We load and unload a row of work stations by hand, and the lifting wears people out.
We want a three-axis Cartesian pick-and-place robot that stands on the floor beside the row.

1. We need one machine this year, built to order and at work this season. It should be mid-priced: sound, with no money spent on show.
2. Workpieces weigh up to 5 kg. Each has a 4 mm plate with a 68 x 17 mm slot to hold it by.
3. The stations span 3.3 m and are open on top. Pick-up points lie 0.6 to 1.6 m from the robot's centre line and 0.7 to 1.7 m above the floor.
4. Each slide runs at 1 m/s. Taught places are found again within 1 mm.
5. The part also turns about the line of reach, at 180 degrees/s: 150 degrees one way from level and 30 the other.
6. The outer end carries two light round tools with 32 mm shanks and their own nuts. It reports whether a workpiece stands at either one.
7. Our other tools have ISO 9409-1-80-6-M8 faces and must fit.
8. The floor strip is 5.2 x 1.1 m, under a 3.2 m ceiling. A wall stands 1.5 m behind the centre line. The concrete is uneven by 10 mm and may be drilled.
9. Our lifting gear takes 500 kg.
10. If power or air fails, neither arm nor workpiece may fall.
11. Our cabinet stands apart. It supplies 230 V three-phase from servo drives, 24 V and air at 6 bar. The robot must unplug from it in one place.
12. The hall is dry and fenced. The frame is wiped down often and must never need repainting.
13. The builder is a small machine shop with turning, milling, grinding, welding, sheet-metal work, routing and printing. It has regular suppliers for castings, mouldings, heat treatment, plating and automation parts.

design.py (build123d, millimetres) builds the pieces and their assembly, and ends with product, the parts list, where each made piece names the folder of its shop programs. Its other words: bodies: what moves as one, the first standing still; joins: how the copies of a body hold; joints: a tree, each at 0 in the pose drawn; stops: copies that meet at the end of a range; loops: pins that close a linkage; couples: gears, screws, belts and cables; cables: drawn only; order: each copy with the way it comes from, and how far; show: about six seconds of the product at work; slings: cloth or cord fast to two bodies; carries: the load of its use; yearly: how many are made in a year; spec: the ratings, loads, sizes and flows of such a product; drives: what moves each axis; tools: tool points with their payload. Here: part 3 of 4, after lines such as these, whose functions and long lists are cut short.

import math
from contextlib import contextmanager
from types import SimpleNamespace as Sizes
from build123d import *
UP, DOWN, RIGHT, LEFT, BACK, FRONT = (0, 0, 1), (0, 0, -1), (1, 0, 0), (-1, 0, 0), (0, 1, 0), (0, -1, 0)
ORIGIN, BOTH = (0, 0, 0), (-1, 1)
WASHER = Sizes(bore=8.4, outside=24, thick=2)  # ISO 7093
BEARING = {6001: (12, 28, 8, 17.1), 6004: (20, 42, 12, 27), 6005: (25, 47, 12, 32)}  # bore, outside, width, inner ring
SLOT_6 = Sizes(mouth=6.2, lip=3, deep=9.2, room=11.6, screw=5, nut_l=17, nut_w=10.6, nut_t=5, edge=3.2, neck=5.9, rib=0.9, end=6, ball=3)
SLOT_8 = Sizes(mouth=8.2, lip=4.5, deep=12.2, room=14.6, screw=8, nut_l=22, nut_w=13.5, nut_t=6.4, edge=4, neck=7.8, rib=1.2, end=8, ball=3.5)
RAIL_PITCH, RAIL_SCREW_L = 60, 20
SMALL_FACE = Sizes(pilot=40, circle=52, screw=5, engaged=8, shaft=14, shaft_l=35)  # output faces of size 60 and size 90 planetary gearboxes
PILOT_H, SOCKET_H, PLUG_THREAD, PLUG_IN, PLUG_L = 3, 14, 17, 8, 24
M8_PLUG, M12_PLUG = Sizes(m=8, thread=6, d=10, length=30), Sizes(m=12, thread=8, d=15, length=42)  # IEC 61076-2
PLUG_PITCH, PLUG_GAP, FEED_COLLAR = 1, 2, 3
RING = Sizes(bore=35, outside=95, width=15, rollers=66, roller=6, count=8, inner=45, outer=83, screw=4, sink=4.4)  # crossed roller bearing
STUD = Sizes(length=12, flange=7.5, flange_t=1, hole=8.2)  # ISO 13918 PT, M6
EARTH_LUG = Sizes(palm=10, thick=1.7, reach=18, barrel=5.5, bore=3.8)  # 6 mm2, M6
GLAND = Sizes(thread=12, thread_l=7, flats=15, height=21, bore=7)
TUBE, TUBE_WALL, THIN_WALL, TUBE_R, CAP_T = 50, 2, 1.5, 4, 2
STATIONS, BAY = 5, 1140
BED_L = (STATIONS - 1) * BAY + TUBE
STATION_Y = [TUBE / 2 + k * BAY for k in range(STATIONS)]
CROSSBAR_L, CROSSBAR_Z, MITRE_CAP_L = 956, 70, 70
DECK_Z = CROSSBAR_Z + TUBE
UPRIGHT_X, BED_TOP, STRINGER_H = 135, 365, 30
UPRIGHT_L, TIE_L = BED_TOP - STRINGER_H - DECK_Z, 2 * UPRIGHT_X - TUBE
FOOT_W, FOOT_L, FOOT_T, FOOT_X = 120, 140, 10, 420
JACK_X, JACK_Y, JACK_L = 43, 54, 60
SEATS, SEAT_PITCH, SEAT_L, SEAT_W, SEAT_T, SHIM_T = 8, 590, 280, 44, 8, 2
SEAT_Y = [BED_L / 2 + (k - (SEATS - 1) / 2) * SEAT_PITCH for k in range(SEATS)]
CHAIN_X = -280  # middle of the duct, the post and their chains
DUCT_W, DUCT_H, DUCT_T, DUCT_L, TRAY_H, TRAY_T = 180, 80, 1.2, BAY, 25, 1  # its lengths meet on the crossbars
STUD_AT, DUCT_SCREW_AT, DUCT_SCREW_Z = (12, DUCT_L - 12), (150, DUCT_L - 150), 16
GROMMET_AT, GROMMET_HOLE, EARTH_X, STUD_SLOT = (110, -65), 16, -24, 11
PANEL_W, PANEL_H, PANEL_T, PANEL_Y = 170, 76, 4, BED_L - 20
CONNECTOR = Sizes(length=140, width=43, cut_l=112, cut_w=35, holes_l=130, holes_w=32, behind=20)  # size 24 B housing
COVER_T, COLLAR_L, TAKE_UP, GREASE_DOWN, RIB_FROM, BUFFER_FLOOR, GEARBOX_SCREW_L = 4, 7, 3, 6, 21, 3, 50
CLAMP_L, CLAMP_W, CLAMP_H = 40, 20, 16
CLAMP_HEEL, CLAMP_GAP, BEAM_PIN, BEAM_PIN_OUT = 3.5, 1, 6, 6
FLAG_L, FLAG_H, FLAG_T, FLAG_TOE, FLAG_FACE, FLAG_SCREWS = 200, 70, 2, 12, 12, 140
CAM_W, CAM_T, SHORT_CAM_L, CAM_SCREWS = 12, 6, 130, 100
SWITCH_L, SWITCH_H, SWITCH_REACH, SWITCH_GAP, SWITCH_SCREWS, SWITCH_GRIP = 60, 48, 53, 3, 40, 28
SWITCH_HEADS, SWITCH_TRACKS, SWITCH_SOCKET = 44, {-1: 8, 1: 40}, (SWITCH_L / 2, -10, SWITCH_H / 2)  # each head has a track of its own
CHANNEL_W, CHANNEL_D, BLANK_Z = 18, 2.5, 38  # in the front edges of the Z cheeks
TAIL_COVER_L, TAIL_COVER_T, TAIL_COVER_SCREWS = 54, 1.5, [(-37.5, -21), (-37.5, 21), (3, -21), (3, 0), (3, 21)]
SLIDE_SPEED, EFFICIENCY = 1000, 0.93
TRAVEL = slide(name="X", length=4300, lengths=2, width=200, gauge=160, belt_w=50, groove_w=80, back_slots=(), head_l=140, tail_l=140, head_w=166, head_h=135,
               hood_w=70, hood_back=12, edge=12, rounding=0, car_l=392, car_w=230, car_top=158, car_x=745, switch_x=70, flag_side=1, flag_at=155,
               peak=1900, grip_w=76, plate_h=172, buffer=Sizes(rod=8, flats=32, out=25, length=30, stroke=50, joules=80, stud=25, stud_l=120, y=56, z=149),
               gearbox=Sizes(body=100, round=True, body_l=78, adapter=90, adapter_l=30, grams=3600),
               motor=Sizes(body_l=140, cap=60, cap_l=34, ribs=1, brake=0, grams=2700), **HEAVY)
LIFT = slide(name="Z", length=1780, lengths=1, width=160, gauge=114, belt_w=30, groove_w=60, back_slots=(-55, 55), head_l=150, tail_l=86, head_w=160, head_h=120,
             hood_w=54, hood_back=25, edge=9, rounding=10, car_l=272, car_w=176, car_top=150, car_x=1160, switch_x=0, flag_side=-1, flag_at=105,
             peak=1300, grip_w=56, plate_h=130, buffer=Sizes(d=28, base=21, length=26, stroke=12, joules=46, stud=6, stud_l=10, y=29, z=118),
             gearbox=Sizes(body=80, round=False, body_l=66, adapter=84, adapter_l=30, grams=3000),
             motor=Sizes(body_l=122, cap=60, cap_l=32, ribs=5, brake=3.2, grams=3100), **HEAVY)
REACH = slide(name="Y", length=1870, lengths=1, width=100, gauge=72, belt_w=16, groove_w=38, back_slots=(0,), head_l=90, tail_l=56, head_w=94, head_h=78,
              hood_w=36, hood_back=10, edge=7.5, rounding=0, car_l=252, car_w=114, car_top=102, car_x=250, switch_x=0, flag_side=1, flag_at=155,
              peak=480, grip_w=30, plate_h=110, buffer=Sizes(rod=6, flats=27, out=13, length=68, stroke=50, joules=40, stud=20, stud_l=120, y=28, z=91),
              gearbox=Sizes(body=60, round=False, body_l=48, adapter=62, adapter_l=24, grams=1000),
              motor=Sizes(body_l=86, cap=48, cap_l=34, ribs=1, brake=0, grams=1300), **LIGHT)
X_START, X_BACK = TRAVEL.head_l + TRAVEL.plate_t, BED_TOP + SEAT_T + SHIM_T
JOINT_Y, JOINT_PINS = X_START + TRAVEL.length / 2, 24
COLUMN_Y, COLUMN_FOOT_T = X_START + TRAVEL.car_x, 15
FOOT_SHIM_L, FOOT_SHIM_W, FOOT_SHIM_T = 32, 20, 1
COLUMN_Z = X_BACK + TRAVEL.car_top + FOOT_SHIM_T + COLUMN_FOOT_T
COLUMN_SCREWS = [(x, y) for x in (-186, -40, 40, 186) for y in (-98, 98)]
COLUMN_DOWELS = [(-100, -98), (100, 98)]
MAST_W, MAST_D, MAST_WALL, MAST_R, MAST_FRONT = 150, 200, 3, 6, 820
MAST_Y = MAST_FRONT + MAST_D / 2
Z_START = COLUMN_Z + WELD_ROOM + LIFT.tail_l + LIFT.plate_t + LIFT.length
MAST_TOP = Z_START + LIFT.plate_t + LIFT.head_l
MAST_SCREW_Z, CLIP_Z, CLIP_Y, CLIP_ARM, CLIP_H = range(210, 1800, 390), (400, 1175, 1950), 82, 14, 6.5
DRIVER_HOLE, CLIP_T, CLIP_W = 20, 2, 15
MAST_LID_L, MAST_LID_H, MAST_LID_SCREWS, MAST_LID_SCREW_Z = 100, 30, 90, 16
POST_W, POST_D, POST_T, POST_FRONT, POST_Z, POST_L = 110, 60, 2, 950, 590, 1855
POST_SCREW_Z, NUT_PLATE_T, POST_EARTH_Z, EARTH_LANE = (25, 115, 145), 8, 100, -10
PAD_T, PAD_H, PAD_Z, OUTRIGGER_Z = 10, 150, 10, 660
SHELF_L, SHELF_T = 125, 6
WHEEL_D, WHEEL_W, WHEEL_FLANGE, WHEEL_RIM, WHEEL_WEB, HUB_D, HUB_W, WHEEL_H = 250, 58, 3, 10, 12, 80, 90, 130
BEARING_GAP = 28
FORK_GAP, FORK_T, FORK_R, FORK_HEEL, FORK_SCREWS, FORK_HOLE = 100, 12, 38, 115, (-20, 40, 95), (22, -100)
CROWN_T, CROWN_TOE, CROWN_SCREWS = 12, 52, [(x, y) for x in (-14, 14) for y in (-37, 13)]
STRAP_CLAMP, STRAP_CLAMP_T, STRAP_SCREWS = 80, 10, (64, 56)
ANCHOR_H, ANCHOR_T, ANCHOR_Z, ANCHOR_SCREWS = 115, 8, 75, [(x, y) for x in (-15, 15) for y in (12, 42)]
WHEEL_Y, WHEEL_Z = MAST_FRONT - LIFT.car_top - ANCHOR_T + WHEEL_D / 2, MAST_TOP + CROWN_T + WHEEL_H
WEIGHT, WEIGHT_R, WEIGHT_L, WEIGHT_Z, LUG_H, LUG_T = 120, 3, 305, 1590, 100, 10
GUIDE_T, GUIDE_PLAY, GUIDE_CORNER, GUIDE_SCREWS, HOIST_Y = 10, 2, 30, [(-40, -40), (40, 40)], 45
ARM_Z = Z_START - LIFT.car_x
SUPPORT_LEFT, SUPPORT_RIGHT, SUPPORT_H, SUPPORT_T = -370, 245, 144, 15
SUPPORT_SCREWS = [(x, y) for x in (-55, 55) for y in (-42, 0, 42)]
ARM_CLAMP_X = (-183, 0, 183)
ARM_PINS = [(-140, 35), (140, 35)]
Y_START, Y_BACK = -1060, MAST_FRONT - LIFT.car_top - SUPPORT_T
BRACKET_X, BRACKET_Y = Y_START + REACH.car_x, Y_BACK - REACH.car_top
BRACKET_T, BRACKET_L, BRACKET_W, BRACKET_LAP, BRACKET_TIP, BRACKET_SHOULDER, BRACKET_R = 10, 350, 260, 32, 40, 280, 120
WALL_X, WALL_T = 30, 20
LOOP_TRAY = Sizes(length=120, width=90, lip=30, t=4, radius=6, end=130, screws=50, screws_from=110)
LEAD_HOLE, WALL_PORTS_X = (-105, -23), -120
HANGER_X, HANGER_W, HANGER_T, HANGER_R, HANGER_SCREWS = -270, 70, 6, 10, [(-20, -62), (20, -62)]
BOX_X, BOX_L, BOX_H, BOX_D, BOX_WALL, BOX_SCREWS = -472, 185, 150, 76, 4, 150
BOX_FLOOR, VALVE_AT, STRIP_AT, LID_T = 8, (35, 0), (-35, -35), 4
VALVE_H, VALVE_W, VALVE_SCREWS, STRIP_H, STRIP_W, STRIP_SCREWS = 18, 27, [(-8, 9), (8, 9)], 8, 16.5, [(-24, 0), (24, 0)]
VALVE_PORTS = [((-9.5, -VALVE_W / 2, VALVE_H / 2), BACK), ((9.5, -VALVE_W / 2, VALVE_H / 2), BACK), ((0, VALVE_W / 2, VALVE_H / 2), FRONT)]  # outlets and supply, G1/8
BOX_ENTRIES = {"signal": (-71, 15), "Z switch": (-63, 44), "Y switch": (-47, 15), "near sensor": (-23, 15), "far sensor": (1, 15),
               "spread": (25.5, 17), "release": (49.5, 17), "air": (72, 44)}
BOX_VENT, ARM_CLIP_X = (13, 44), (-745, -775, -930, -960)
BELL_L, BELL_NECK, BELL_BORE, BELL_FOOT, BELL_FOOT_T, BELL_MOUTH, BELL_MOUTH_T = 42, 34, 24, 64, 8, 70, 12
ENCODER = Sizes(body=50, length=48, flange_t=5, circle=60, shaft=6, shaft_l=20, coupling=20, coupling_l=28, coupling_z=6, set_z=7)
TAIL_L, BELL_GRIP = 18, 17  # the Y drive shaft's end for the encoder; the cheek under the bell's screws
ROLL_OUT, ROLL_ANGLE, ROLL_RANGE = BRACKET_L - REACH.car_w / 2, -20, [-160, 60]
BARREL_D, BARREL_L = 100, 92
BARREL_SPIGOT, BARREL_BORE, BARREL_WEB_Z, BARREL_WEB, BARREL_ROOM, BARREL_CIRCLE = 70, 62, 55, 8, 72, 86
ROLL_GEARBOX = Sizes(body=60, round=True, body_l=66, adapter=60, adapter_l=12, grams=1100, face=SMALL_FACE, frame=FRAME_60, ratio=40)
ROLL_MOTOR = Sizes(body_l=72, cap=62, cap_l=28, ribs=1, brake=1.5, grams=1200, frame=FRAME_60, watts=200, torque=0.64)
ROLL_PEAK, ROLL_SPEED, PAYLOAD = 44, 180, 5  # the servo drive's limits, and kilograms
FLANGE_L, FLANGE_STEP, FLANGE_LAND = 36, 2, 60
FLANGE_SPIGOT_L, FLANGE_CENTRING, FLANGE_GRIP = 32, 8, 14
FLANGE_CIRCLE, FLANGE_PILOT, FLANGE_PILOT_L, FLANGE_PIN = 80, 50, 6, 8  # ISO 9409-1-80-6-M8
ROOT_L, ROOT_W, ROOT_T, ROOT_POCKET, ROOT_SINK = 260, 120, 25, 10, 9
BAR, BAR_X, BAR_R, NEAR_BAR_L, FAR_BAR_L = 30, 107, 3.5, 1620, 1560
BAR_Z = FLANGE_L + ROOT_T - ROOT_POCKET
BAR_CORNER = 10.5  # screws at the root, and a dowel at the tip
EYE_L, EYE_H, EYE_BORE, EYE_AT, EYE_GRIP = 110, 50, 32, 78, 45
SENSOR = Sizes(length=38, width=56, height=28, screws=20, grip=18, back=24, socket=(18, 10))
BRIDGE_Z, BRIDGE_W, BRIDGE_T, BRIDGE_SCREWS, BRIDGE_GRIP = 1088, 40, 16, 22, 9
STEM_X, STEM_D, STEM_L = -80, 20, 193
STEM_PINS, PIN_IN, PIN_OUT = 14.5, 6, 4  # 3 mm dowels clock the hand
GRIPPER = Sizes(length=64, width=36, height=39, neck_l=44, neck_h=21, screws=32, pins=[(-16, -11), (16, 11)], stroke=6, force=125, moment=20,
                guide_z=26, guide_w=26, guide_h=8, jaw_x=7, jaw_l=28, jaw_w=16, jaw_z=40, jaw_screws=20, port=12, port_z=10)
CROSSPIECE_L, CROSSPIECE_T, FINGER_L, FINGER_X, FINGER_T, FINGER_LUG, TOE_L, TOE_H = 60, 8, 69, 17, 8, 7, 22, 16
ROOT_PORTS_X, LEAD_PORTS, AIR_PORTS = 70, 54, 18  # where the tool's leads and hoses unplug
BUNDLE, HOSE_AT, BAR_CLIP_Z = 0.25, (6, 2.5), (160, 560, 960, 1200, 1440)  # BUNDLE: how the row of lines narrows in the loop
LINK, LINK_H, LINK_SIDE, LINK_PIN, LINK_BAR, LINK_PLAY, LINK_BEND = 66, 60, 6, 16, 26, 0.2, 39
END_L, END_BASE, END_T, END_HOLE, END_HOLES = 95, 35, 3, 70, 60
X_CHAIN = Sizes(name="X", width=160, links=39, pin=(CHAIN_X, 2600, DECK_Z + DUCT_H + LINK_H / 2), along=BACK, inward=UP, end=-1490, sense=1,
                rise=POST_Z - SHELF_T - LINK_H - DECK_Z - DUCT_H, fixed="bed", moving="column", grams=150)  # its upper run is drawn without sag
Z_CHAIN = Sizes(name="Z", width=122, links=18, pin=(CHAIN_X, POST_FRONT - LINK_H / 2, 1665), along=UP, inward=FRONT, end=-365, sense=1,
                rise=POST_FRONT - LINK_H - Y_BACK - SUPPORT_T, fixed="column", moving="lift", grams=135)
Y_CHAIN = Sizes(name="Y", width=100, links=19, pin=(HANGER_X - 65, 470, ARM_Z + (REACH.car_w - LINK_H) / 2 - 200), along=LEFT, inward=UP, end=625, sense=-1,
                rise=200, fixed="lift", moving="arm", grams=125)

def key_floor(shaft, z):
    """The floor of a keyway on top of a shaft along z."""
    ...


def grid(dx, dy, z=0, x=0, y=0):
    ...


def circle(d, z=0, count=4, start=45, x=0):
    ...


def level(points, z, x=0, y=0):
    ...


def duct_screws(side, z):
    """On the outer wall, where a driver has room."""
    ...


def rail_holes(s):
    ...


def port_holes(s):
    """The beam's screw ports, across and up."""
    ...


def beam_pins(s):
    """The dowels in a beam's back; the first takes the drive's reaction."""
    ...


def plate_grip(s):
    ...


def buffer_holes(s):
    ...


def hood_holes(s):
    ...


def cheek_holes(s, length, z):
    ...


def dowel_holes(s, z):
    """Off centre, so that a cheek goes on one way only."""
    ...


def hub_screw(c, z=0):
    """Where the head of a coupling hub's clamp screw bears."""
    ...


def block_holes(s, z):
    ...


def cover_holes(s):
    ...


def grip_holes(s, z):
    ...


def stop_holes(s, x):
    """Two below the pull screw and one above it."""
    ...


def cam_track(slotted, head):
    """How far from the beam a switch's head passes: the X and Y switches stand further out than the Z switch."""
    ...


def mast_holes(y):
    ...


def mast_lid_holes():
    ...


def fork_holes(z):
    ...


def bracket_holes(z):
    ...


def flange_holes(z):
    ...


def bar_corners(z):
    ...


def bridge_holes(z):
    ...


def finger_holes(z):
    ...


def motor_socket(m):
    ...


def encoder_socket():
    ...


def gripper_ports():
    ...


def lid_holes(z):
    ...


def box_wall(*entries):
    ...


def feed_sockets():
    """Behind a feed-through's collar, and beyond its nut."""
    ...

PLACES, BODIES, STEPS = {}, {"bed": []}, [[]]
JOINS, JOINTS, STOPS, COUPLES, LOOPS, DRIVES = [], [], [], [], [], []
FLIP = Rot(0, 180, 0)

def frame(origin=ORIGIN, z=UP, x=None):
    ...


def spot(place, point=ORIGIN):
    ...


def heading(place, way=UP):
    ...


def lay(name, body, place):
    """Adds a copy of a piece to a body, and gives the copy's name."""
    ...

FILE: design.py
def put(name, body, places, way=UP, travel=60):
    """Copies of a piece; each comes in from the side 'way' of its own frame."""
    copies, sides = [lay(name, body, place) for place in places], {}
    for copy, place in zip(copies, places):
        sides.setdefault(heading(place, way), []).append(copy)
    STEPS[-1] += [{"put": some, "from": side, "travel": travel} for side, some in sides.items()]
    return copies


def unit(place, parts, way=UP, travel=60):
    """The parts of a bought unit: (name, body) or (name, body, turn about its axis)."""
    copies = [lay(name, body, place * Rot(0, 0, sum(turn))) for name, body, *turn in parts]
    STEPS[-1].append({"put": copies, "from": heading(place, way), "travel": travel})
    return copies


def thread_in(name, body, place, how="threaded"):
    copy = lay(name, body, place)
    STEPS[-1].append({"put": [copy], "in_place": how})
    return copy


@contextmanager
def group(name, side, travel, **more):
    STEPS.append([])
    yield
    steps = STEPS.pop()
    STEPS[-1] += [{"group": name, "steps": steps}, {"put": [f"@{name}"], "from": side, "travel": travel, **more}]


def screws(kind, m, length, body, place, points, side=UP, travel=30):
    """Screws at points of a frame, with their heads towards 'side'. All in tapped holes are set with medium threadlocker."""
    return put(f"{kind} screw M{m}x{length}", body, [place * frame(p, side) for p in points], UP, length + travel)


def slot_nuts(body, place, points, way, travel, slot=SLOT_6):
    return put(f"Slot nut M{slot.screw}", body, [place * Pos(x, y, -slot.lip) for x, y, _ in points], way, travel)


def join(how, copy, *others):
    JOINS.extend([copy, other, how] for other in others)


def weld_studs(body, on, places):
    for stud in put("Weld stud", body, places):
        join("weld", on, stud)


def fit_earth_lugs(body, studs):
    put("Earth lug", body, [stud * Pos(0, 0, STUD.flange_t) for stud in studs])
    put("Lock nut M6", body, [stud * Pos(0, 0, STUD.flange_t + EARTH_LUG.thick) for stud in studs])


def fit_plugs(plug, body, sockets):
    put(f"M{plug.m} plug", body, [place * Pos(0, 0, PLUG_GAP) for place in sockets], travel=15)


def hinge(name, on, place, axis=UP, **more):
    JOINTS.append({"name": name, "type": "hinge", "on": on, "moves": name, "at": spot(place), "axis": heading(place, axis), **more})


def bearing(number, place, inner, outer, travel=60):
    return unit(place, [(f"Bearing {number} inner ring", inner), (f"Bearing {number} outer ring", outer)], UP, travel)


# ---------------------------------------------------------------- drag chains
def chain_pins(chain, travel):
    """The pins (x, z): they lie a link apart on two straight runs and a half circle."""
    r, end = chain.rise / 2, chain.end + chain.sense * travel

    def track(along):
        angle = min(max(along - run, 0) / r, math.pi)
        return min(along, run) + r * math.sin(angle) - max(along - run - math.pi * r, 0), r - r * math.cos(angle)

    run = (chain.links * LINK - math.pi * r + end) / 2
    for _ in range(5):
        along, pins = 0, [(0, 0)]
        while len(pins) <= chain.links:
            for _ in range(6):
                along += LINK - math.dist(pins[-1], track(along))
            pins.append(track(along))
        run += (end - pins[-1][0]) / 2
    return pins


def chain_bends(chain, travel):
    pins = chain_pins(chain, travel)
    slopes = [0] + [math.degrees(math.atan2(abs(b[1] - a[1]), b[0] - a[0])) for a, b in zip(pins, pins[1:])]
    return [b - a for a, b in zip(slopes, slopes[1:])]


for each in (X_CHAIN, Z_CHAIN, Y_CHAIN):
    each.start, each.bends = frame(each.pin, each.inward, each.along), chain_bends(each, 0)
    *each.places, each.finish = [each.start * Pos(x, 0, z) * Rot(0, -sum(each.bends[:k + 1]), 0) for k, (x, z) in enumerate(chain_pins(each, 0))]
    each.bodies = [f"{each.name} link {k + 1}" for k in range(each.links)]


def fit_fixed_end(chain, wall):
    put(f"{chain.name} chain fixed end", chain.fixed, [chain.start])
    screws("Cap", 6, 20 if wall > END_T else 16, chain.fixed, chain.start, grid(0, END_HOLES, END_T - LINK_H / 2, -END_HOLE))
    put("Lock nut M6", chain.fixed, [chain.start * frame(p, DOWN) for p in grid(0, END_HOLES, -wall - LINK_H / 2, -END_HOLE)])


def fit_moving_end(chain, screw_l=12):
    put(f"{chain.name} chain moving end", chain.moving, [chain.finish], travel=30)
    screws("Cap", 6, screw_l, chain.moving, chain.finish, grid(0, END_HOLES, END_T - LINK_H / 2, END_HOLE))


def fit_links(chain):
    for body, before, place, bend in zip(chain.bodies, [chain.fixed] + chain.bodies, chain.places, chain.bends):
        thread_in(f"{chain.name} chain link", body, place, "opened")  # its sides spring over the pins of the link before
        hinge(body, before, place, FRONT, range=[round(-bend - 0.5, 1), round(LINK_BEND - bend, 1)], limp=True)
    LOOPS.append({"between": [chain.bodies[-1], chain.moving], "at": spot(chain.finish), "axis": heading(chain.finish, FRONT)})
    for k in (0, -1):
        thread_in(f"{chain.name} strain relief", chain.bodies[k], chain.places[k], "opened")  # laid in while the link's crossbar is unclipped


# ---------------------------------------------------------------- bed
PANEL = frame((CHAIN_X, PANEL_Y, DECK_Z + PANEL_H / 2), BACK, LEFT)
DUCT_COVERS = [frame((CHAIN_X, y, DECK_Z + DUCT_H), DOWN, BACK) for y in STATION_Y[:-1]]
GROMMET = Pos(CHAIN_X - GROMMET_AT[1], STATION_Y[0] + GROMMET_AT[0], DECK_Z + DUCT_H)
EARTH_STUDS = [frame((CHAIN_X + EARTH_X, STATION_Y[-2] + side * STUD_AT[0], DECK_Z), UP, (0, side, 0)) for side in BOTH]


def build_bed():
    posts, bars, jacks = [], [], []
    for k, y in enumerate(STATION_Y):
        if k:
            stringers = put("Low stringer", "bed", [frame((side * UPRIGHT_X, y - BAY + TUBE / 2, DECK_Z + TUBE / 2), BACK, LEFT) for side in BOTH])
        with group(f"trestle {k + 1}", BACK, 100):
            bars += put("Crossbar", "bed", [frame((0, y, DECK_Z - TUBE / 2), RIGHT, BACK)])
            join("weld", bars[k], *put("Crossbar cap", "bed", [frame((side * (CROSSBAR_L - TUBE) / 2, y, DECK_Z - TUBE / 2), (side, 0, 1), BACK) for side in BOTH]))
            join("weld", bars[k], *put("Foot plate", "bed", [frame((side * FOOT_X, y, CROSSBAR_Z - FOOT_T), UP, (side or 1, 0, 0)) for side in (-1, 0, 1)], DOWN))
            posts.append(put("Upright", "bed", [Pos(side * UPRIGHT_X, y, DECK_Z) for side in BOTH]))
            join("weld", bars[k], *posts[k])
            join("weld", *put("Tie", "bed", [frame((-TIE_L / 2, y, DECK_Z + TUBE / 2), RIGHT, BACK)], BACK, UPRIGHT_L), bars[k], *posts[k])
        if k:
            for ends in zip(stringers, posts[k - 1], posts[k]):
                join("weld", *ends)
        jacks += [p for side in (-1, 0, 1) for p in grid(0, 2 * JACK_Y, CROSSBAR_Z - JACK_L, side * (FOOT_X + JACK_X), y)]
    tops = put("Top stringer", "bed", [frame((side * UPRIGHT_X, CAP_T, BED_TOP - STRINGER_H / 2), BACK, LEFT) for side in BOTH], BACK)
    for top, place, under in zip(tops, PLACES["Top stringer"], zip(*posts)):
        join("weld", top, *under, *put("Stringer cap", "bed", [place * FLIP, place * Pos(0, 0, BED_L - 2 * CAP_T)]))
    for plate in put("Beam seat", "bed", [Pos(0, y, BED_TOP) for y in SEAT_Y]) + put("Joint seat", "bed", [Pos(0, JOINT_Y, BED_TOP)]):  # tapped beforehand, and tacked along a taut wire
        join("weld", plate, *tops)
    join("weld", bars[-1], *put("Connector panel", "bed", [PANEL]))
    studs = [Pos(CHAIN_X, y + at, DECK_Z) for y in STATION_Y[:-1] for at in STUD_AT]
    for bar, y in zip(bars, STATION_Y):
        weld_studs("bed", bar, [stud for stud in studs + EARTH_STUDS if abs(stud.position.Y - y) < TUBE])
    put("Nut M16", "bed", [frame(p, DOWN) for p in level(jacks, CROSSBAR_Z - FOOT_T)])  # they carry the plates, and lock the levelling
    screws("Jack", 16, JACK_L, "bed", Pos(), jacks, DOWN)
    for y in STATION_Y[:-1]:
        put("Duct tray", "bed", [frame((CHAIN_X, y, DECK_Z), UP, BACK)])
    put("Lock nut M6", "bed", [place * Pos(0, 0, TRAY_T) for place in studs])
    fit_earth_lugs("bed", EARTH_STUDS)
    put("Connector", "bed", [PANEL * Pos(0, 0, PANEL_T)])
    screws("Cap", 4, 8, "bed", PANEL, grid(CONNECTOR.holes_l, CONNECTOR.holes_w, PANEL_T + 4))
    put("Front duct cover", "bed", DUCT_COVERS[:1], DOWN, 100)
    put("Grommet", "bed", [GROMMET])
    put("Duct cover", "bed", DUCT_COVERS[1::2], DOWN, 100)
    with group("chain's duct cover", UP, 100):
        put("Chain duct cover", "bed", DUCT_COVERS[2:3])
        put("Duct window grommet", "bed", [X_CHAIN.start * Pos(0, 0, -LINK_H / 2)])
        fit_fixed_end(X_CHAIN, DUCT_T)
    for cover in DUCT_COVERS:
        screws("Tapping", 3.5, 9.5, "bed", cover, duct_screws(-1, DUCT_H - DUCT_SCREW_Z), FRONT)


# ---------------------------------------------------------------- belt slides
TRAVEL.place = frame((0, X_START, X_BACK), UP, BACK)
LIFT.place = frame((0, MAST_FRONT, Z_START), FRONT, DOWN)

REACH.place = frame((Y_START, Y_BACK, ARM_Z), FRONT, RIGHT)
for each in (TRAVEL, LIFT, REACH):
    outward, along = (0, each.flag_side, 0), (-each.flag_side, 0, 0)
    each.carriage = each.place * Pos(each.car_x, 0, 0)
    each.flags = [each.place * frame((x, each.flag_side * each.width / 2, each.side_slots[0]), outward, along) for x in (each.flag_at + 2 * each.switch_x, each.length - each.flag_at)]
    each.switch = each.carriage * frame((each.switch_x, each.flag_side * each.car_w / 2 + BRACKET_T * (each is REACH), each.switch_z), outward, along)
    each.socket = each.switch * frame(SWITCH_SOCKET, RIGHT)
    each.head = each.place * frame((each.drive_x, 0, each.axis), BACK, LEFT)
    each.tail = each.place * frame((each.idler_x, 0, each.axis), FRONT, RIGHT)
    each.gearbox.place = each.head * Pos(0, 0, each.head_w / 2 + each.housing_l)
    each.motor.place = each.gearbox.place * Pos(0, 0, each.gearbox.body_l + each.gearbox.adapter_l)
    each.size, each.pulley, each.idler = "Small" if each is REACH else "Large", f"{each.name} pulley", f"{each.name} idler"
BELL = REACH.head * FLIP * Pos(0, 0, REACH.head_w / 2)
ENCODER_SOCKET = BELL * Pos(0, 0, BELL_L) * frame(encoder_socket(), FRONT)


def clamp_beam(s, body, stations, screw_l):
    clamps = [s.place * frame((x, side * s.width / 2, 0), UP, (side, 0, 0)) for x in stations for side in BOTH]
    put("Beam clamp", body, clamps, BACK, 20)
    screws("Cap", 8, screw_l, body, s.place, [p for x in stations for p in grid(0, s.width + CLAMP_W, CLAMP_H, x)])


def lay_travel_beam():
    s, seats = TRAVEL, sorted(SEAT_Y + [JOINT_Y])
    lengths = [s.place, s.place * Pos(s.length, 0, 0) * Rot(0, 0, 180)]
    join("press", "Joint seat-1", *put("Dowel 6x16", "bed", [place * frame(p, DOWN) for place in lengths for p in level(beam_pins(s), BEAM_PIN_OUT)], DOWN))
    put("Beam shim", "bed", [Pos(0, y, BED_TOP + SEAT_T) for y in seats])
    for place in lengths:
        put("X beam", "bed", [place])
    clamp_beam(s, "bed", [y - X_START for y in seats], 25)


def build_guide(s, fixed, moving):
    n, r = s.name, s.rail
    for flag, side in zip(s.flags, BOTH):
        slot_nuts(fixed, flag, grid(FLAG_SCREWS, 0), (-side * s.flag_side, 0, 0), 400)
    put(f"{n} rail", fixed, [s.place * Pos(p) for p in grid(0, s.gauge, s.height)])
    screws("Cap", r.screw, RAIL_SCREW_L, fixed, s.place, [p for x in rail_holes(s) for p in grid(0, s.gauge, s.height + r.height - r.sink, x)])
    put(f"{n} ball block", moving, [s.carriage * Pos(p) for p in grid(2 * s.block_x, s.gauge, s.height)], LEFT, s.car_x + s.car_l)


def fit_belt_and_carriage(s, fixed, moving):
    """The belt is threaded and its ends are clamped; the carriage goes over them, and the belt is tensioned."""
    n, r = s.name, s.rail
    gaps = [TAKE_UP + (belt_l - s.boss_x - TAKE_UP) % s.belt.pitch for belt_l in (s.car_x - s.drive_x, s.loop - s.car_x + s.drive_x)]
    clamps = [s.carriage * frame((side * (s.boss_x + gap + s.grip_l / 2), 0, s.grip_z), UP, (side, 0, 0)) for side, gap in zip(BOTH, gaps)]
    put(f"{n} belt plate", moving, clamps)
    belt = thread_in(f"{n} belt", fixed, s.place)
    for clamp in clamps:
        put(f"{n} belt clamp", moving, [clamp])
        screws("Cap", s.grip_screw, s.grip_screw_l, moving, clamp, grip_holes(s, s.grip_screw_l - s.grip_t))
    put(f"{n} carriage", moving, [s.carriage])
    screws("Cap", r.screw, r.grip + r.deep - 1, moving, s.carriage, block_holes(s, s.seat + r.grip))
    for clamp, gap in zip(clamps, gaps):
        screws("Cap", s.pull, s.pull_l, moving, clamp, [(s.grip_l / 2, 0, s.pull_z - s.grip_z)], RIGHT, 22)
        screws("Set", s.stop, s.stop_l, moving, clamp, stop_holes(s, s.stop_l - gap - s.grip_l / 2), RIGHT, s.grip_l + 10)
    return belt


def fit_hood(s, fixed, name, head, plate):
    with group(f"{s.name} {'head' if head is s.head else 'tail'}", heading(plate), 60):
        put(f"{s.name} end plate", fixed, [plate])
        hood, = put(name, fixed, [head], RIGHT)
        screws("Cap", s.plate_screw, s.plate_screw_l, fixed, plate, level(hood_holes(s), s.plate_t - plate_grip(s)), DOWN)
        parts = [(f"{s.name} {part}", fixed) for part in (("buffer", "buffer stud") if s is LIFT else ("absorber rod", "absorber"))]
        buffers = [unit(plate * frame(p, DOWN), parts, travel=s.buffer.stud_l + 50)[0] for p in buffer_holes(s)]
    screws("Cap", s.plate_screw, s.plate_screw_l, fixed, plate, level(port_holes(s), plate_grip(s)), travel=s.head_l)
    join("press", hood, *put(f"Dowel {s.dowel}x16", fixed, [face * Pos(p) for face in (head, head * FLIP) for p in dowel_holes(s, s.hood_w / 2 - 8)]))
    return buffers[0]


def hood_faces(s, middle):
    return [face * Pos(0, 0, s.hood_w / 2) for face in (middle, middle * FLIP)]


def fit_hub(s, name, place, shaft):
    join("clamp", *put(name, s.pulley, [place]), shaft)
    screws("Cap", s.coupling.screw, s.coupling.screw_l, s.pulley, place, [hub_screw(s.coupling)], FRONT, s.axis)


def screw_cheek(s, fixed, cheek, length):
    screws("Cap", s.cheek_screw, s.cheek_screw_l, fixed, cheek, cheek_holes(s, length, s.cheek_screw_l - 2 * s.cheek_screw))


def fit_gearbox(n, g, fixed, output, turns=(0, 0), travel=60):
    rotor = f"{n} rotor"
    unit(g.place, [(f"{n} gearbox case", fixed), (f"{n} gearbox adapter", fixed), (f"{n} gearbox carrier", output, turns[0]), (f"{n} gearbox sun", rotor, turns[1])], UP, travel)
    hinge(rotor, fixed, g.place)


def fit_motor(n, m, fixed):
    parts = unit(m.place, [(f"{n} motor", fixed), (f"{n} motor rotor", f"{n} rotor")])
    screws("Cap", m.frame.screw, m.frame.screw_l, fixed, m.place, circle(m.frame.circle, m.frame.flange), travel=m.body_l + m.cap_l)
    put("Motor plug", fixed, [m.place * frame(motor_socket(m), FRONT)], travel=30)
    return parts


def build_head(s, fixed):
    n, pulley, d, c = s.name, s.pulley, BEARING[s.bearing][0], s.coupling
    near, far = hood_faces(s, s.head)
    hub, housing = s.head * Pos(0, 0, s.hub_z), s.head * Pos(0, 0, s.head_w / 2)
    if s is REACH:
        with group("encoder cheek", heading(far), 80):
            put("Y encoder cheek", fixed, [far])
            put("Encoder bell", fixed, [BELL])
            screws("Cap", s.face.screw, BELL_GRIP + BELL_FOOT_T, fixed, far, circle(s.face.circle, s.cheek_t - BELL_GRIP), DOWN)
    else:
        put("Z top cheek" if s is LIFT else f"{n} cheek", fixed, [far])
    screw_cheek(s, fixed, far, s.head_l)
    if s is LIFT:
        screws("Cap", 4, 8, fixed, far, [(0, s.head_h - s.axis, BLANK_Z)], BACK)
    with group(f"{n} pulley shaft", heading(s.head), s.head_w):
        shaft, = put(f"{n} drive shaft", pulley, [s.head])
        put(f"{s.size} pulley key", pulley, [s.head * key_floor(d, 0).location])
        put(f"{n} pulley", pulley, [s.head], UP, s.head_w)
        put(f"{s.size} spacer", pulley, [near * Pos(0, 0, -COLLAR_L)], UP, s.head_w)
        join("press", shaft, *[bearing(s.bearing, place, pulley, fixed, s.head_w)[0] for place in (near, far)])
    put(f"{n} drive cheek", fixed, [near])
    screw_cheek(s, fixed, near, s.head_l)
    fit_hub(s, f"{s.size} coupling hub" + " 10" * (s.stub != s.face.shaft), hub, shaft)
    put(f"{s.size} coupling star", pulley, [hub * Pos(0, 0, c.hub)])
    with group(f"{n} drive", heading(s.head), s.head_w):
        fit_gearbox(n, s.gearbox, fixed, pulley)
        fit_hub(s, f"{s.size} coupling hub", s.gearbox.place * Pos(0, 0, -s.hub_gap) * FLIP, f"{n} gearbox carrier-1")
        put(f"{s.size} coupling housing", fixed, [housing], DOWN, 80)
        screws("Cap", s.face.screw, GEARBOX_SCREW_L, fixed, s.gearbox.place, circle(s.face.circle, s.face.engaged - GEARBOX_SCREW_L), DOWN)
    screws("Cap", s.face.screw, s.foot_t + s.face.engaged, fixed, housing, grid(*s.foot_screws, s.foot_t))


def build_tail(s, fixed):
    near, far = hood_faces(s, s.tail)
    put(f"{s.name} cheek", fixed, [far])
    screw_cheek(s, fixed, far, s.tail_l)
    with group(f"{s.name} idler roller", heading(s.tail), s.head_w):
        idler, = put(f"{s.name} idler", s.idler, [s.tail])
        join("press", idler, *[bearing(s.bearing, place, s.idler, fixed)[0] for place in (near, far)])
    put(f"{s.name} cheek", fixed, [near])
    screw_cheek(s, fixed, near, s.tail_l)
    if s is LIFT:
        cover = s.tail * frame((0, s.head_h - s.axis, 0), BACK, RIGHT)
        put("Z tail cover", fixed, [cover])
        screws("Cap", 4, 8, fixed, cover, level(TAIL_COVER_SCREWS, TAIL_COVER_T))


def fit_flags(s, fixed):
    """Each end's cam lies on the track of the head that leads towards it."""
    slotted = s is not LIFT
    for flag, end in zip(s.flags, BOTH):
        cam = flag * frame((0, FLAG_FACE, cam_track(slotted, -end * s.flag_side)), BACK, RIGHT)
        with group(f"{s.name} flag {(end + 3) // 2}", heading(flag), 60):
            put("Slotted flag" if slotted else "Flag", fixed, [flag])
            put("Short cam" if s is REACH else "Cam", fixed, [cam])
            screws("Cap", 4, FLAG_T + CAM_T, fixed, cam, grid(CAM_SCREWS, 0, -FLAG_T), DOWN)
        screws("Cap", 5, 10, fixed, flag, grid(FLAG_SCREWS, 0, FLAG_T), travel=FLAG_H)


def build_slide(s, fixed, moving, sense=1):
    """Everything on a beam. sense -1: the axis counts towards the driven end."""
    n, ends = s.name, [sense * end for end in s.range]
    JOINTS.append({"name": n, "type": "slide", "on": fixed, "moves": moving, "at": spot(s.carriage, (0, s.gauge / 2, s.height + s.rail.height / 2)),
                   "axis": heading(s.place, (sense, 0, 0)), "range": sorted(ends)})
    build_guide(s, fixed, moving)
    buffers = [fit_hood(s, fixed, f"{n} hood" if s.head_l == s.tail_l else f"{n} drive hood", s.head, s.place * frame(ORIGIN, LEFT, FRONT)),
               fit_hood(s, fixed, f"{n} hood", s.tail, s.place * frame((s.length, 0, 0), RIGHT, BACK))]
    build_head(s, fixed)
    build_tail(s, fixed)
    motor = fit_motor(n, s.motor, fixed)
    belt = fit_belt_and_carriage(s, fixed, moving)
    for side, end, buffer in zip(BOTH, ends, buffers):
        cover = s.carriage * frame((side * s.car_l / 2, 0, 0), (side, 0, 0), (0, side, 0))
        STOPS.append({"joint": n, "at": end, "between": [*put(f"{n} carriage cover", moving, [cover], BACK), buffer]})
        screws("Cap", 4, 12, moving, cover, level(cover_holes(s), COVER_T))
    fit_flags(s, fixed)
    hinge(s.pulley, fixed, s.head)
    hinge(s.idler, fixed, s.tail, DOWN)
    COUPLES.extend([  # the motor turns the pulley, whose belt draws the carriage by its clamps; listed from the carriage back
        {"follows": s.pulley, "drive": n, "ratio": sense * 360 / (s.belt.pitch * s.belt.teeth), "between": [f"{n} pulley-1", f"{n} belt clamp-1"], "belt": belt},
        {"follows": s.idler, "drive": s.pulley, "between": [f"{n} idler-1", f"{n} pulley-1"], "belt": belt},
        {"follows": f"{n} rotor", "drive": s.pulley, "ratio": s.ratio, "between": [f"{n} gearbox sun-1", f"{n} gearbox carrier-1"], "unit": True}])
    force = round(EFFICIENCY * s.torque * s.ratio / s.radius * 1000, -1)
    DRIVES.append({"joint": n, "by": motor, "rated": force, "peak": s.peak, "speed": SLIDE_SPEED, "brake": s.motor.brake > 0})


def fit_switch(s, moving):
    put("Limit switch", moving, [s.switch])
    screws("Cap", 5, 35, moving, s.switch, grid(SWITCH_SCREWS, 0, SWITCH_GRIP))
    fit_plugs(M12_PLUG, moving, [s.socket])


# ---------------------------------------------------------------- column
POST = frame((CHAIN_X, POST_FRONT, POST_Z), BACK, UP)
WHEEL = frame((0, WHEEL_Y, WHEEL_Z), RIGHT, BACK)
POST_EARTH = frame((CHAIN_X + EARTH_LANE, POST_FRONT + POST_T, POST_Z + POST_EARTH_Z), BACK, DOWN)
CLIPS = [frame((MAST_W / 2 + STUD.flange_t, MAST_Y + CLIP_Y, COLUMN_Z + z), RIGHT, BACK) for z in CLIP_Z]
MAST_LID = frame((0, MAST_FRONT + MAST_D, MAST_TOP + 2 * CAP_T), DOWN, LEFT)  # its bend clears the mast's edge
LID_STUDS = [MAST_LID * frame(p, BACK) * Pos(0, 0, -CAP_T) for p in mast_lid_holes()]
SUPPORT = frame((0, Y_BACK + SUPPORT_T, ARM_Z), FRONT, RIGHT)


def build_column():
    foot, mast = TRAVEL.carriage * Pos(0, 0, TRAVEL.car_top + FOOT_SHIM_T), Pos(0, MAST_Y, COLUMN_Z)
    fit_switch(TRAVEL, "column")
    join("press", "X carriage-1", *put("Dowel 8x24", "column", [foot * Pos(p) for p in level(COLUMN_DOWELS, -13)]))
    put("Foot shim", "column", [foot * Pos(p) for p in level(COLUMN_SCREWS, -FOOT_SHIM_T)])
    with group("mast", UP, 100):
        join("weld", *put("Column foot", "column", [foot]), *put("Mast", "column", [mast]))
        join("weld", "Mast-1", *put("Outrigger", "column", [frame((-MAST_W / 2, POST_FRONT + POST_D / 2, OUTRIGGER_Z), LEFT, UP)]))
        join("weld", "Outrigger-1", *put("Post pad", "column", [frame((CHAIN_X + POST_W / 2, POST_FRONT + POST_D / 2, POST_Z), RIGHT, UP)], DOWN))
        weld_studs("column", "Mast-1", [clip * Pos(0, 0, -STUD.flange_t) for clip in CLIPS] + LID_STUDS)
    screws("Cap", 8, 35, "column", foot, level(COLUMN_SCREWS, COLUMN_FOOT_T))
    with group("Z slide", FRONT, 200):
        put("Z beam", "column", [LIFT.place])
        slot_nuts("column", frame((0, MAST_FRONT, COLUMN_Z), BACK, UP), [(z, x, 0) for x, _, z in mast_holes(0)], RIGHT, LIFT.length, SLOT_8)
        build_slide(LIFT, "column", "lift", -1)
        fit_switch(LIFT, "lift")
    screws("Cap", 8, 14, "column", mast, mast_holes(MAST_WALL - MAST_D / 2), BACK, MAST_D)
    for plug in put("Hole plug", "column", [mast * frame(p, BACK) for p in mast_holes(MAST_D / 2)]):  # they keep fingers from the counterweight
        join("snap", plug, "Mast-1")
    with group("chain post", LEFT, 100):
        join("weld", *put("Chain post", "column", [POST]), *put("Chain shelf", "column", [Pos(CHAIN_X, POST_FRONT, POST_Z - SHELF_T)], DOWN))
        join("weld", "Chain post-1", *put("Nut plate", "column", [POST * frame((0, POST_W / 2 - POST_T, POST_D / 2), FRONT, RIGHT)], BACK))
        weld_studs("column", "Chain post-1", [POST_EARTH])
        fit_earth_lugs("column", [POST_EARTH])
        fit_moving_end(X_CHAIN, 10)
        put("Post window grommet", "column", [Z_CHAIN.start * Pos(0, 0, -LINK_H / 2)])
        fit_fixed_end(Z_CHAIN, POST_T)
    screws("Cap", 8, 20, "column", POST, [(x, POST_W / 2 + PAD_T, POST_D / 2) for x in POST_SCREW_Z], BACK)
    put("Cable clip", "column", CLIPS)
    put("Lock nut M6", "column", [clip * Pos(0, 0, CLIP_T) for clip in CLIPS])


def clamp_strap(body, place, screw_l):
    put("Strap clamp", body, [place])
    screws("Cap", 6, screw_l, body, place, grid(*STRAP_SCREWS, STRAP_CLAMP_T))


def build_counterbalance():
    """The weight hangs on a hoist, by an eye bolt, until both ends of the strap are clamped."""
    weight, crown, anchor = Pos(0, MAST_Y, WEIGHT_Z), Pos(0, WHEEL_Y, MAST_TOP), SUPPORT * Pos(0, ANCHOR_Z, 0)
    lug = frame((0, WHEEL_Y + WHEEL_D / 2 - LUG_T, WEIGHT_Z + WEIGHT_L), BACK, LEFT)
    put("Strap anchor", "lift", [anchor])
    screws("Sunk", 6, 25, "lift", anchor, level(ANCHOR_SCREWS, ANCHOR_T))
    with group("weight", UP, MAST_TOP - WEIGHT_Z + 50):
        join("weld", *put("Counterweight", "counterweight", [weight]), *put("Weight lug", "counterweight", [lug], BACK))
        for z, side in ((WEIGHT_L, 1), (0, -1)):
            put("Weight guide", "counterweight", [weight * Pos(0, 0, z + min(side, 0) * GUIDE_T)], (0, 0, side), LUG_H + 20)
            put("Large washer", "counterweight", [weight * frame(p, (0, 0, side)) for p in level(GUIDE_SCREWS, z + side * GUIDE_T)])
            screws("Cap", 8, 25, "counterweight", weight, level(GUIDE_SCREWS, z + side * (GUIDE_T + WASHER.thick)), (0, 0, side))
        strap = thread_in("Strap", "column", WHEEL)
        clamp_strap("counterweight", lug * Pos(0, LUG_H - STRAP_CLAMP / 2, LUG_T), 20)
    with group("wheel fork", LEFT, MAST_W):
        put("Crown plate", "column", [crown])
        put("Wheel cheek", "column", [WHEEL * Pos(0, 0, z) for z in (-FORK_GAP / 2 - FORK_T, FORK_GAP / 2)], BACK)
        screws("Sunk", 6, 25, "column", crown, fork_holes(0), DOWN)
    screws("Sunk", 6, 25, "column", crown, level(CROWN_SCREWS, CROWN_T), travel=WHEEL_H + FORK_R)
    with group("strap wheel", UP, WHEEL_D, aside={copy: [0, 0, WHEEL_D + WHEEL_H] for copy in [strap, *BODIES["counterweight"]]}):
        put("Wheel", "wheel", [WHEEL])
        put("Wheel axle", "column", [WHEEL], UP, FORK_GAP)
        for face in (WHEEL, WHEEL * FLIP):
            join("press", "Wheel-1", bearing(6004, face * Pos(0, 0, BEARING_GAP / 2), "column", "wheel")[1])
            join("snap", *put("Circlip", "wheel", [face * Pos(0, 0, BEARING_GAP / 2 + BEARING[6004][2])]), "Wheel-1")
    for face in (WHEEL, WHEEL * FLIP):
        screws("Cap", 10, 30, "column", face, [(0, 0, FORK_GAP / 2 + FORK_T)])
    clamp_strap("lift", anchor * Pos(0, ANCHOR_H - STRAP_CLAMP / 2, ANCHOR_T), 16)
    put("Mast lid", "column", [MAST_LID], BACK, MAST_LID_L + 10)
    put("Lock nut M6", "column", [stud * Pos(0, 0, CAP_T) for stud in LID_STUDS])
    hinge("wheel", "column", WHEEL)
    JOINTS.append({"name": "counterweight", "type": "slide", "on": "column", "moves": "counterweight", "at": spot(weight), "axis": UP, "range": LIFT.range})
    COUPLES.extend([{"follows": "counterweight", "drive": "Z", "ratio": -1, "between": ["Weight lug-1", "Strap anchor-1"], "belt": "Strap-1"},
                    {"follows": "wheel", "drive": "Z", "ratio": -360 / (math.pi * WHEEL_D), "between": ["Wheel-1", "Strap anchor-1"], "belt": "Strap-1"}])


# ---------------------------------------------------------------- arm
BOX = frame((BOX_X, Y_BACK, ARM_Z), BACK, LEFT)
VALVE, STRIP = BOX * Pos(*VALVE_AT, BOX_FLOOR), BOX * Pos(*STRIP_AT, BOX_FLOOR)
VALVE_FITTINGS = [VALVE * frame(at, way) * FLIP for at, way in VALVE_PORTS]
ARM_CLIPS = [frame((x, Y_BACK, ARM_Z), BACK, side) for x, side in zip(ARM_CLIP_X, (DOWN, UP, DOWN, UP))]
UPPER_PLATE = Pos(BRACKET_X, BRACKET_Y, ARM_Z + REACH.car_w / 2)
WALL = frame((BRACKET_X + WALL_X, BRACKET_Y, ARM_Z), RIGHT, BACK)
BARREL, WALL_PORTS = WALL * Pos(-ROLL_OUT, 0, WALL_T), WALL * Pos(WALL_PORTS_X, 0, 0)
ROLL_GEARBOX.place = BARREL * Pos(0, 0, BARREL_WEB_Z) * FLIP
ROLL_MOTOR.place = ROLL_GEARBOX.place * Pos(0, 0, ROLL_GEARBOX.body_l + ROLL_GEARBOX.adapter_l) * Rot(0, 0, -90)


def fit_encoder():
    e, encoder, coupling = ENCODER, BELL * Pos(0, 0, BELL_L), BELL * Pos(0, 0, ENCODER.coupling_z)
    with group("encoder", heading(BELL), 60):
        unit(encoder, [("Encoder", "lift"), ("Encoder shaft", REACH.pulley)])
        put("Encoder coupling", REACH.pulley, [coupling], DOWN)
        screws("Set", 4, 5, REACH.pulley, coupling, [(0, -e.shaft / 2 - 5, e.coupling_l - e.set_z)], FRONT)
    screws("Cap", 4, 12, "lift", encoder, circle(e.circle, e.flange_t), travel=e.length)
    screws("Set", 4, 5, REACH.pulley, coupling, [(0, -REACH.stub / 2 - 5, e.set_z)], FRONT)
    fit_plugs(M12_PLUG, "lift", [ENCODER_SOCKET])


def build_junction_box():
    with group("junction box", heading(BOX), 60):
        put("Junction box", "lift", [BOX])
        put("Cable gland", "lift", [BOX * frame(p, FRONT) for p in box_wall(*BOX_ENTRIES.values())])
        put("Box vent", "lift", [BOX * frame(p, FRONT) for p in box_wall(BOX_VENT)])
    screws("Cap", 5, 16, "lift", BOX, grid(BOX_SCREWS, 0, BOX_FLOOR), travel=BOX_D)
    with group("valve", heading(BOX), BOX_D):
        put("Valve", "lift", [VALVE])
        put("Outlet fitting", "lift", VALVE_FITTINGS[:2])
        put("Supply fitting", "lift", VALVE_FITTINGS[2:])
    screws("Cap", 3, 25, "lift", VALVE, level(VALVE_SCREWS, VALVE_H), travel=BOX_D)
    put("Terminal strip", "lift", [STRIP], UP, BOX_D)
    screws("Cap", 2.5, 12, "lift", STRIP, level(STRIP_SCREWS, STRIP_H), travel=BOX_D)
    put("Junction box lid", "lift", [BOX * Pos(0, 0, BOX_D)])
    screws("Cap", 4, 12, "lift", BOX, lid_holes(BOX_D + LID_T))


def build_arm():
    with group("arm support", FRONT, 100):
        join("press", *put("Arm support", "lift", [SUPPORT]), *put("Dowel 6x16", "lift", [SUPPORT * frame(p, DOWN) for p in level(ARM_PINS, SUPPORT_T + BEAM_PIN_OUT)], DOWN))
        fit_moving_end(Z_CHAIN)
    screws("Sunk", 8, 30, "lift", SUPPORT, level(SUPPORT_SCREWS, SUPPORT_T))
    with group("Y slide", FRONT, 100):
        put("Y beam", "lift", [REACH.place])
        slot_nuts("lift", BOX, grid(BOX_SCREWS, 0) + [(BOX_X - x, 0, 0) for x in ARM_CLIP_X], RIGHT, 700)
        build_slide(REACH, "lift", "arm")
        fit_encoder()
    clamp_beam(REACH, "lift", [x - Y_START for x in ARM_CLAMP_X], 30)
    build_junction_box()
    put("Cable clip", "lift", ARM_CLIPS[::2])
    put("Small cable clip", "lift", ARM_CLIPS[1::2])
    screws("Cap", 5, 10, "lift", Pos(), [spot(clip, (0, 0, CLIP_T)) for clip in ARM_CLIPS], BACK)
    put("Chain hanger", "lift", [Pos(HANGER_X, Y_BACK, Y_CHAIN.pin[2] - LINK_H / 2 - HANGER_T)], FRONT, 100)
    screws("Cap", 6, 20, "lift", SUPPORT, [(HANGER_X + x, y, SUPPORT_T + HANGER_T) for x, y in HANGER_SCREWS])
    fit_fixed_end(Y_CHAIN, HANGER_T)
    lower = UPPER_PLATE * Pos(0, 0, -REACH.car_w - BRACKET_T)
    put("Lower bracket plate", "arm", [lower], DOWN)
    with group("roll drive", UP, 150):
        build_roll_drive()
    screws("Sunk", 6, 25, "arm", lower, bracket_holes(0), DOWN)
    tray = lower * frame((LOOP_TRAY.end, -ROLL_OUT, 0), DOWN, BACK)
    put("Loop tray", "arm", [tray], travel=30)
    screws("Cap", 5, 12, "arm", tray, grid(LOOP_TRAY.screws, 0, LOOP_TRAY.t, y=-LOOP_TRAY.screws_from))
    with group("upper bracket plate", UP, 100):
        put("Upper bracket plate", "arm", [UPPER_PLATE])
        fit_moving_end(Y_CHAIN)
    screws("Sunk", 6, 25, "arm", UPPER_PLATE, bracket_holes(BRACKET_T))
    fit_switch(REACH, "arm")


# ---------------------------------------------------------------- roll axis and tool
TOOL = BARREL * Pos(0, 0, BARREL_L) * Rot(0, 0, ROLL_ANGLE)
BAR_ENDS = [(-BAR_X, 0, BAR_Z + NEAR_BAR_L), (BAR_X, 0, BAR_Z + FAR_BAR_L)]
SENSORS = [TOOL * Pos(end) * frame((0, 0, -SENSOR.back), side, UP) * Pos(0, 0, BAR / 2) for end, side in zip(BAR_ENDS, (LEFT, FRONT))]
HAND = TOOL * frame((STEM_X, BAR / 2 - STEM_L - CROSSPIECE_T, BRIDGE_Z), FRONT, DOWN)
HAND_FITTINGS = [HAND * frame(p, BACK, DOWN) for p in gripper_ports()]
ROOT_PORTS = TOOL * Pos(ROOT_PORTS_X, 0, FLANGE_L)
SENSOR_SOCKETS = [sensor * frame((-SENSOR.length / 2, *SENSOR.socket), LEFT) for sensor in SENSORS]


def fit_bulkhead(body, place, t):
    """Both sensor leads and both hoses unplug on either side of this wall."""
    feeds = [place * Pos(p) for p in grid(0, LEAD_PORTS)]
    put("Feed-through", body, feeds, DOWN)
    put("Thin nut M8x1", body, [feed * Pos(0, 0, t) for feed in feeds])
    put("Bulkhead fitting", body, [place * frame(p, way) for z, way in ((0, DOWN), (t, UP)) for p in grid(0, AIR_PORTS, z)], travel=15)
    fit_plugs(M8_PLUG, body, [feed * frame(*end) for end in feed_sockets() for feed in feeds])


def build_roll_drive():
    ring = Pos(0, 0, -RING.width)
    JOINTS.append({"name": "roll", "type": "hinge", "on": "arm", "moves": "tool", "at": spot(TOOL), "axis": RIGHT, "range": ROLL_RANGE})
    put("Bracket wall", "arm", [WALL])
    fit_bulkhead("arm", WALL_PORTS, WALL_T)
    put("Roll barrel", "arm", [BARREL])
    screws("Cap", 6, 35, "arm", BARREL, circle(BARREL_CIRCLE, -WALL_T, start=0), DOWN)
    fit_gearbox("Roll", ROLL_GEARBOX, "arm", "tool", (-ROLL_ANGLE, -90), 130)
    screws("Cap", SMALL_FACE.screw, 16, "arm", BARREL, circle(SMALL_FACE.circle, BARREL_WEB_Z + BARREL_WEB))
    unit(BARREL * Pos(0, 0, BARREL_L) * ring, [("Roller bearing outer ring", "arm"), ("Roller bearing inner ring", "tool", ROLL_ANGLE)])
    screws("Cap", RING.screw, 20, "arm", BARREL, circle(RING.outer, BARREL_L - RING.sink, RING.count))
    with group("roll flange", heading(TOOL), 60):  # the clamping set goes in on the bench; its screws are drawn up once the flange is fast on its bearing
        flange, = put("Roll flange", "tool", [TOOL])
        join("press", *put("Clamping set", "tool", [TOOL * Pos(0, 0, -FLANGE_SPIGOT_L)], travel=80), "Roll gearbox carrier-1", flange)
    screws("Cap", RING.screw, 25, "tool", TOOL, circle(RING.inner, FLANGE_GRIP, RING.count))
    motor = fit_motor("Roll", ROLL_MOTOR, "arm")
    COUPLES.append({"follows": "Roll rotor", "drive": "roll", "ratio": -ROLL_GEARBOX.ratio, "between": ["Roll gearbox sun-1", "Roll gearbox carrier-1"], "unit": True})
    DRIVES.append({"joint": "roll", "by": motor, "rated": round(EFFICIENCY * ROLL_MOTOR.torque * ROLL_GEARBOX.ratio), "peak": ROLL_PEAK, "speed": ROLL_SPEED, "brake": True})

def build_tool():
    g, root, bridge = GRIPPER, TOOL * Pos(0, 0, FLANGE_L), TOOL * frame((0, BAR / 2, BRIDGE_Z), BACK, RIGHT)
    join("press", "Roll flange-1", *put("Dowel 8x24", "tool", [root * Pos(FLANGE_CIRCLE / 2, 0, -11)]))
    with group("tool frame", RIGHT, 60):
        put("Root plate", "tool", [root])
        fit_bulkhead("tool", ROOT_PORTS, ROOT_T)
        put("Near bar", "tool", [TOOL * Pos(-BAR_X, 0, BAR_Z)])
        put("Far bar", "tool", [TOOL * Pos(BAR_X, 0, BAR_Z)])
        screws("Cap", 8, 25, "tool", root, grid(2 * BAR_X, 0, ROOT_SINK), DOWN)
        screws("Cap", 5, 20, "tool", root, bar_corners(ROOT_SINK), DOWN)
    screws("Cap", 8, 30, "tool", root, flange_holes(ROOT_T - ROOT_SINK))
    slot_nuts("tool", bridge * Rot(0, 0, -90), grid(BRIDGE_SCREWS, 2 * BAR_X), RIGHT, 620)
    for side, bar in zip(BOTH, ("Near bar-1", "Far bar-1")):
        for z in BAR_CLIP_Z:
            clip = TOOL * frame((side * (BAR_X - BAR / 2), 0, z), (-side, 0, 0), UP)
            join("snap", *put("Hose clip" if side < 0 and z < BRIDGE_Z else "Slot clip", "tool", [clip]), bar)
    for sensor in SENSORS:
        slot_nuts("tool", sensor, grid(SENSOR.screws, 0), RIGHT, 60)
        put("Sensor", "tool", [sensor])
        screws("Cap", 5, 25, "tool", sensor, grid(SENSOR.screws, 0, SENSOR.grip))
    fit_plugs(M8_PLUG, "tool", SENSOR_SOCKETS)
    for end, bar in zip(BAR_ENDS, ("Near bar-1", "Far bar-1")):
        join("press", bar, *put("Dowel 4x16", "tool", [TOOL * Pos(end) * Pos(BAR_CORNER, BAR_CORNER, -8)]))
    put("Tip eye", "tool", [TOOL * frame(end, LEFT, UP) for end in BAR_ENDS], RIGHT)
    screws("Cap", 8, 60, "tool", TOOL * Pos(0, 0, EYE_GRIP), BAR_ENDS, travel=EYE_L)
    put("Bridge", "tool", [bridge])
    screws("Cap", 5, 16, "tool", bridge, bridge_holes(BRIDGE_GRIP))
    with group("hand", heading(HAND), 80):
        ends = [bridge * Pos(STEM_X, 0, 0), bridge * Pos(STEM_X, 0, -STEM_L) * FLIP]
        join("press", *put("Stem", "tool", ends[:1]), *put("Dowel 3x10", "tool", [end * Pos(p) for end in ends for p in grid(STEM_PINS, 0, -PIN_IN)]))
        put("Crosspiece", "tool", [HAND])
        screws("Sunk", 6, 25, "tool", HAND, [ORIGIN])
        with group("gripper", heading(HAND), 60):
            parts = unit(HAND, [("Gripper", "tool"), ("Gripper jaw", "inner jaw"), ("Gripper jaw", "outer jaw", 180)])
            join("press", parts[0], *put("Dowel 3x10", "tool", [HAND * Pos(p) for p in level(g.pins, -PIN_IN)], DOWN))
        screws("Cap", 5, 16, "tool", HAND, grid(g.screws, 0, -CROSSPIECE_T), DOWN)
        put("Check valve", "tool", HAND_FITTINGS[:1])
        put("Gripper fitting", "tool", HAND_FITTINGS[1:])
        for joint, body, jaw in (("grip", "inner jaw", HAND), ("outer jaw", "outer jaw", HAND * Rot(0, 0, 180))):
            put("Finger", body, [jaw * Pos(0, 0, g.jaw_z)])
            screws("Cap", 4, 12, body, jaw, finger_holes(g.jaw_z + FINGER_LUG), travel=5)
            JOINTS.append({"name": joint, "type": "slide", "on": "tool", "moves": body, "at": spot(jaw, (g.jaw_x + g.jaw_l / 2, 0, g.guide_z + g.guide_h / 2)), "axis": heading(jaw, LEFT), "range": [0, g.stroke]})
    screws("Cap", 8, 30, "tool", bridge, [(STEM_X, 0, BRIDGE_T)])
    COUPLES.append({"follows": "outer jaw", "drive": "grip", "ratio": 1, "between": parts[:0:-1], "unit": True})
    DRIVES.append({"joint": "grip", "by": parts[:2], "rated": g.force, "peak": g.force, "speed": 50, "brake": False})


build_bed()
lay_travel_beam()
build_slide(TRAVEL, "bed", "column")
build_column()
build_counterbalance()
build_arm()
build_tool()
for each in (X_CHAIN, Z_CHAIN, Y_CHAIN):
    fit_links(each)


# ================================================================ cables and hoses
# Supply rails, from the cabinet through the inlet at the duct's far end:
#   230 V three-phase from four servo drives, each behind its own circuit breaker and with its own current limit:
#     X and Z 4.8 A (14 A peak) on 1.5 mm2; Y 2.8 A (8.4 A peak) and roll 1.6 A (4.8 A peak) on 1 mm2;
#   24 V 5 A from the cabinet's power supply, fused at 2 A for the signals and at 2 A for the brakes; protective earth; air at 6 bar.
# Each motor has one hybrid cable from its drive: power, the earth of its case and its absolute encoder.
# The Z and roll cables also carry their brakes (24 V 0.5 A and 0.3 A, from the drives' brake outputs).
# The bed and the column each have an earth stud of their own, on 6 mm2.
# The Y pulley's encoder reaches the Y drive's second feedback input by its own cable; the X limit switch reaches its drive's two limit inputs by its own lead.
# The 10-core signal cable ends on the junction box's terminals: 24 V, 0 V, earth, two limits each of Y and Z, both sensors, and the output for the valve's coil.
# Without current the valve keeps the fingers spread. Without air, or with a burst hose, the check valve on the gripper does: only pressure in the release hose opens it.
# A pressure switch in the cabinet stops the robot below 5 bar.
# The robot works inside a fence. Its gate switch and the stop button, on the cabinet, open the safety relay: the drives brake, their torque is cut, and both brakes close.
CABLES = []
DUCT_RUN_Z, POST_RUN_Y = DECK_Z + 30, POST_FRONT + POST_D / 2
BEHIND_BOX, UNDER_BOX = Y_BACK + BOX_D, ARM_Z - BOX_H / 2 - GLAND.height - 35


def cable(d, *through, finish="black rubber"):
    CABLES.append({"d": d, "finish": finish, "through": list(through)})


def via(body, point, way, place=Pos()):
    return [body, spot(place, point), heading(place, Vector(way).normalized())]


def backwards(through):
    return [[body, point, [-v for v in way]] for body, point, way in reversed(through)]


def in_chain(chain, lane):
    return [via(body, (LINK / 2, -lane, 0), RIGHT, place) for body, place in zip(chain.bodies, chain.places)] + [via(chain.moving, (END_L - 5, -lane, 0), RIGHT, chain.finish)]


def in_duct(lane, y):
    return [via("bed", (CHAIN_X + lane, at, DUCT_RUN_Z), FRONT) for at in (PANEL_Y + PANEL_T - CONNECTOR.behind, y)]


def to_column(lane):
    y, r = X_CHAIN.pin[1] + LINK / 2, (X_CHAIN.pin[2] - DUCT_RUN_Z) / 2
    return in_duct(lane, y) + [via("bed", (CHAIN_X + lane, y - r, DUCT_RUN_Z + r), UP)] + in_chain(X_CHAIN, lane)


def in_post(lane, *heights):
    return [via("column", (CHAIN_X + lane, POST_RUN_Y, z), UP) for z in (POST_Z + 5, *heights)]


def to_lift(lane):
    return to_column(lane) + in_post(lane, Z_CHAIN.pin[2] - END_HOLE) + in_chain(Z_CHAIN, lane)


def to_arm(lane):
    return [via("lift", (-END_L - 45 + lane, -45, 0), BACK, Y_CHAIN.start), via("lift", (-END_L, -lane, 0), RIGHT, Y_CHAIN.start)] + in_chain(Y_CHAIN, lane)


def into_box(entry):
    at, z = BOX_ENTRIES[entry]
    return [via("lift", (at, y - BOX_H / 2, z), BACK, BOX) for y in (-GLAND.height, GLAND.thread_l)]


def to_terminal(entry):
    return into_box(entry) + [via("lift", (BOX_ENTRIES[entry][0] - STRIP_AT[0], -STRIP_W / 2, 5), BACK, STRIP)]


def into_lug(body, stud):
    return via(body, (EARTH_LUG.reach, 0, STUD.flange_t + EARTH_LUG.barrel / 2), LEFT, stud)


def box_to_arm(way_in, lane):
    return backwards(way_in) + [via("lift", (x, lane - 90, 0), LEFT, Y_CHAIN.start) for x in (0, -END_L)] + to_arm(lane)


def into_motor(body, m):
    return via(body, motor_socket(m), BACK, m.place * Pos(0, -PLUG_L, 0))


def behind_arm(x, z):
    """Under the junction box, clear of its lid, and through the clips on the Y beam's back."""
    return [*[via("lift", (at, BEHIND_BOX, UNDER_BOX + z / 2), LEFT) for at in (x, BOX_X - BOX_L / 2)],
            *[via("lift", (at, Y_BACK + CLIP_H, ARM_Z + z), LEFT) for at in (ARM_CLIP_X[0] + CLIP_W, ARM_CLIP_X[-1] - CLIP_W)]]


def into_plug(body, plug, place):
    return via(body, (0, 0, PLUG_GAP + plug.length), DOWN, place)
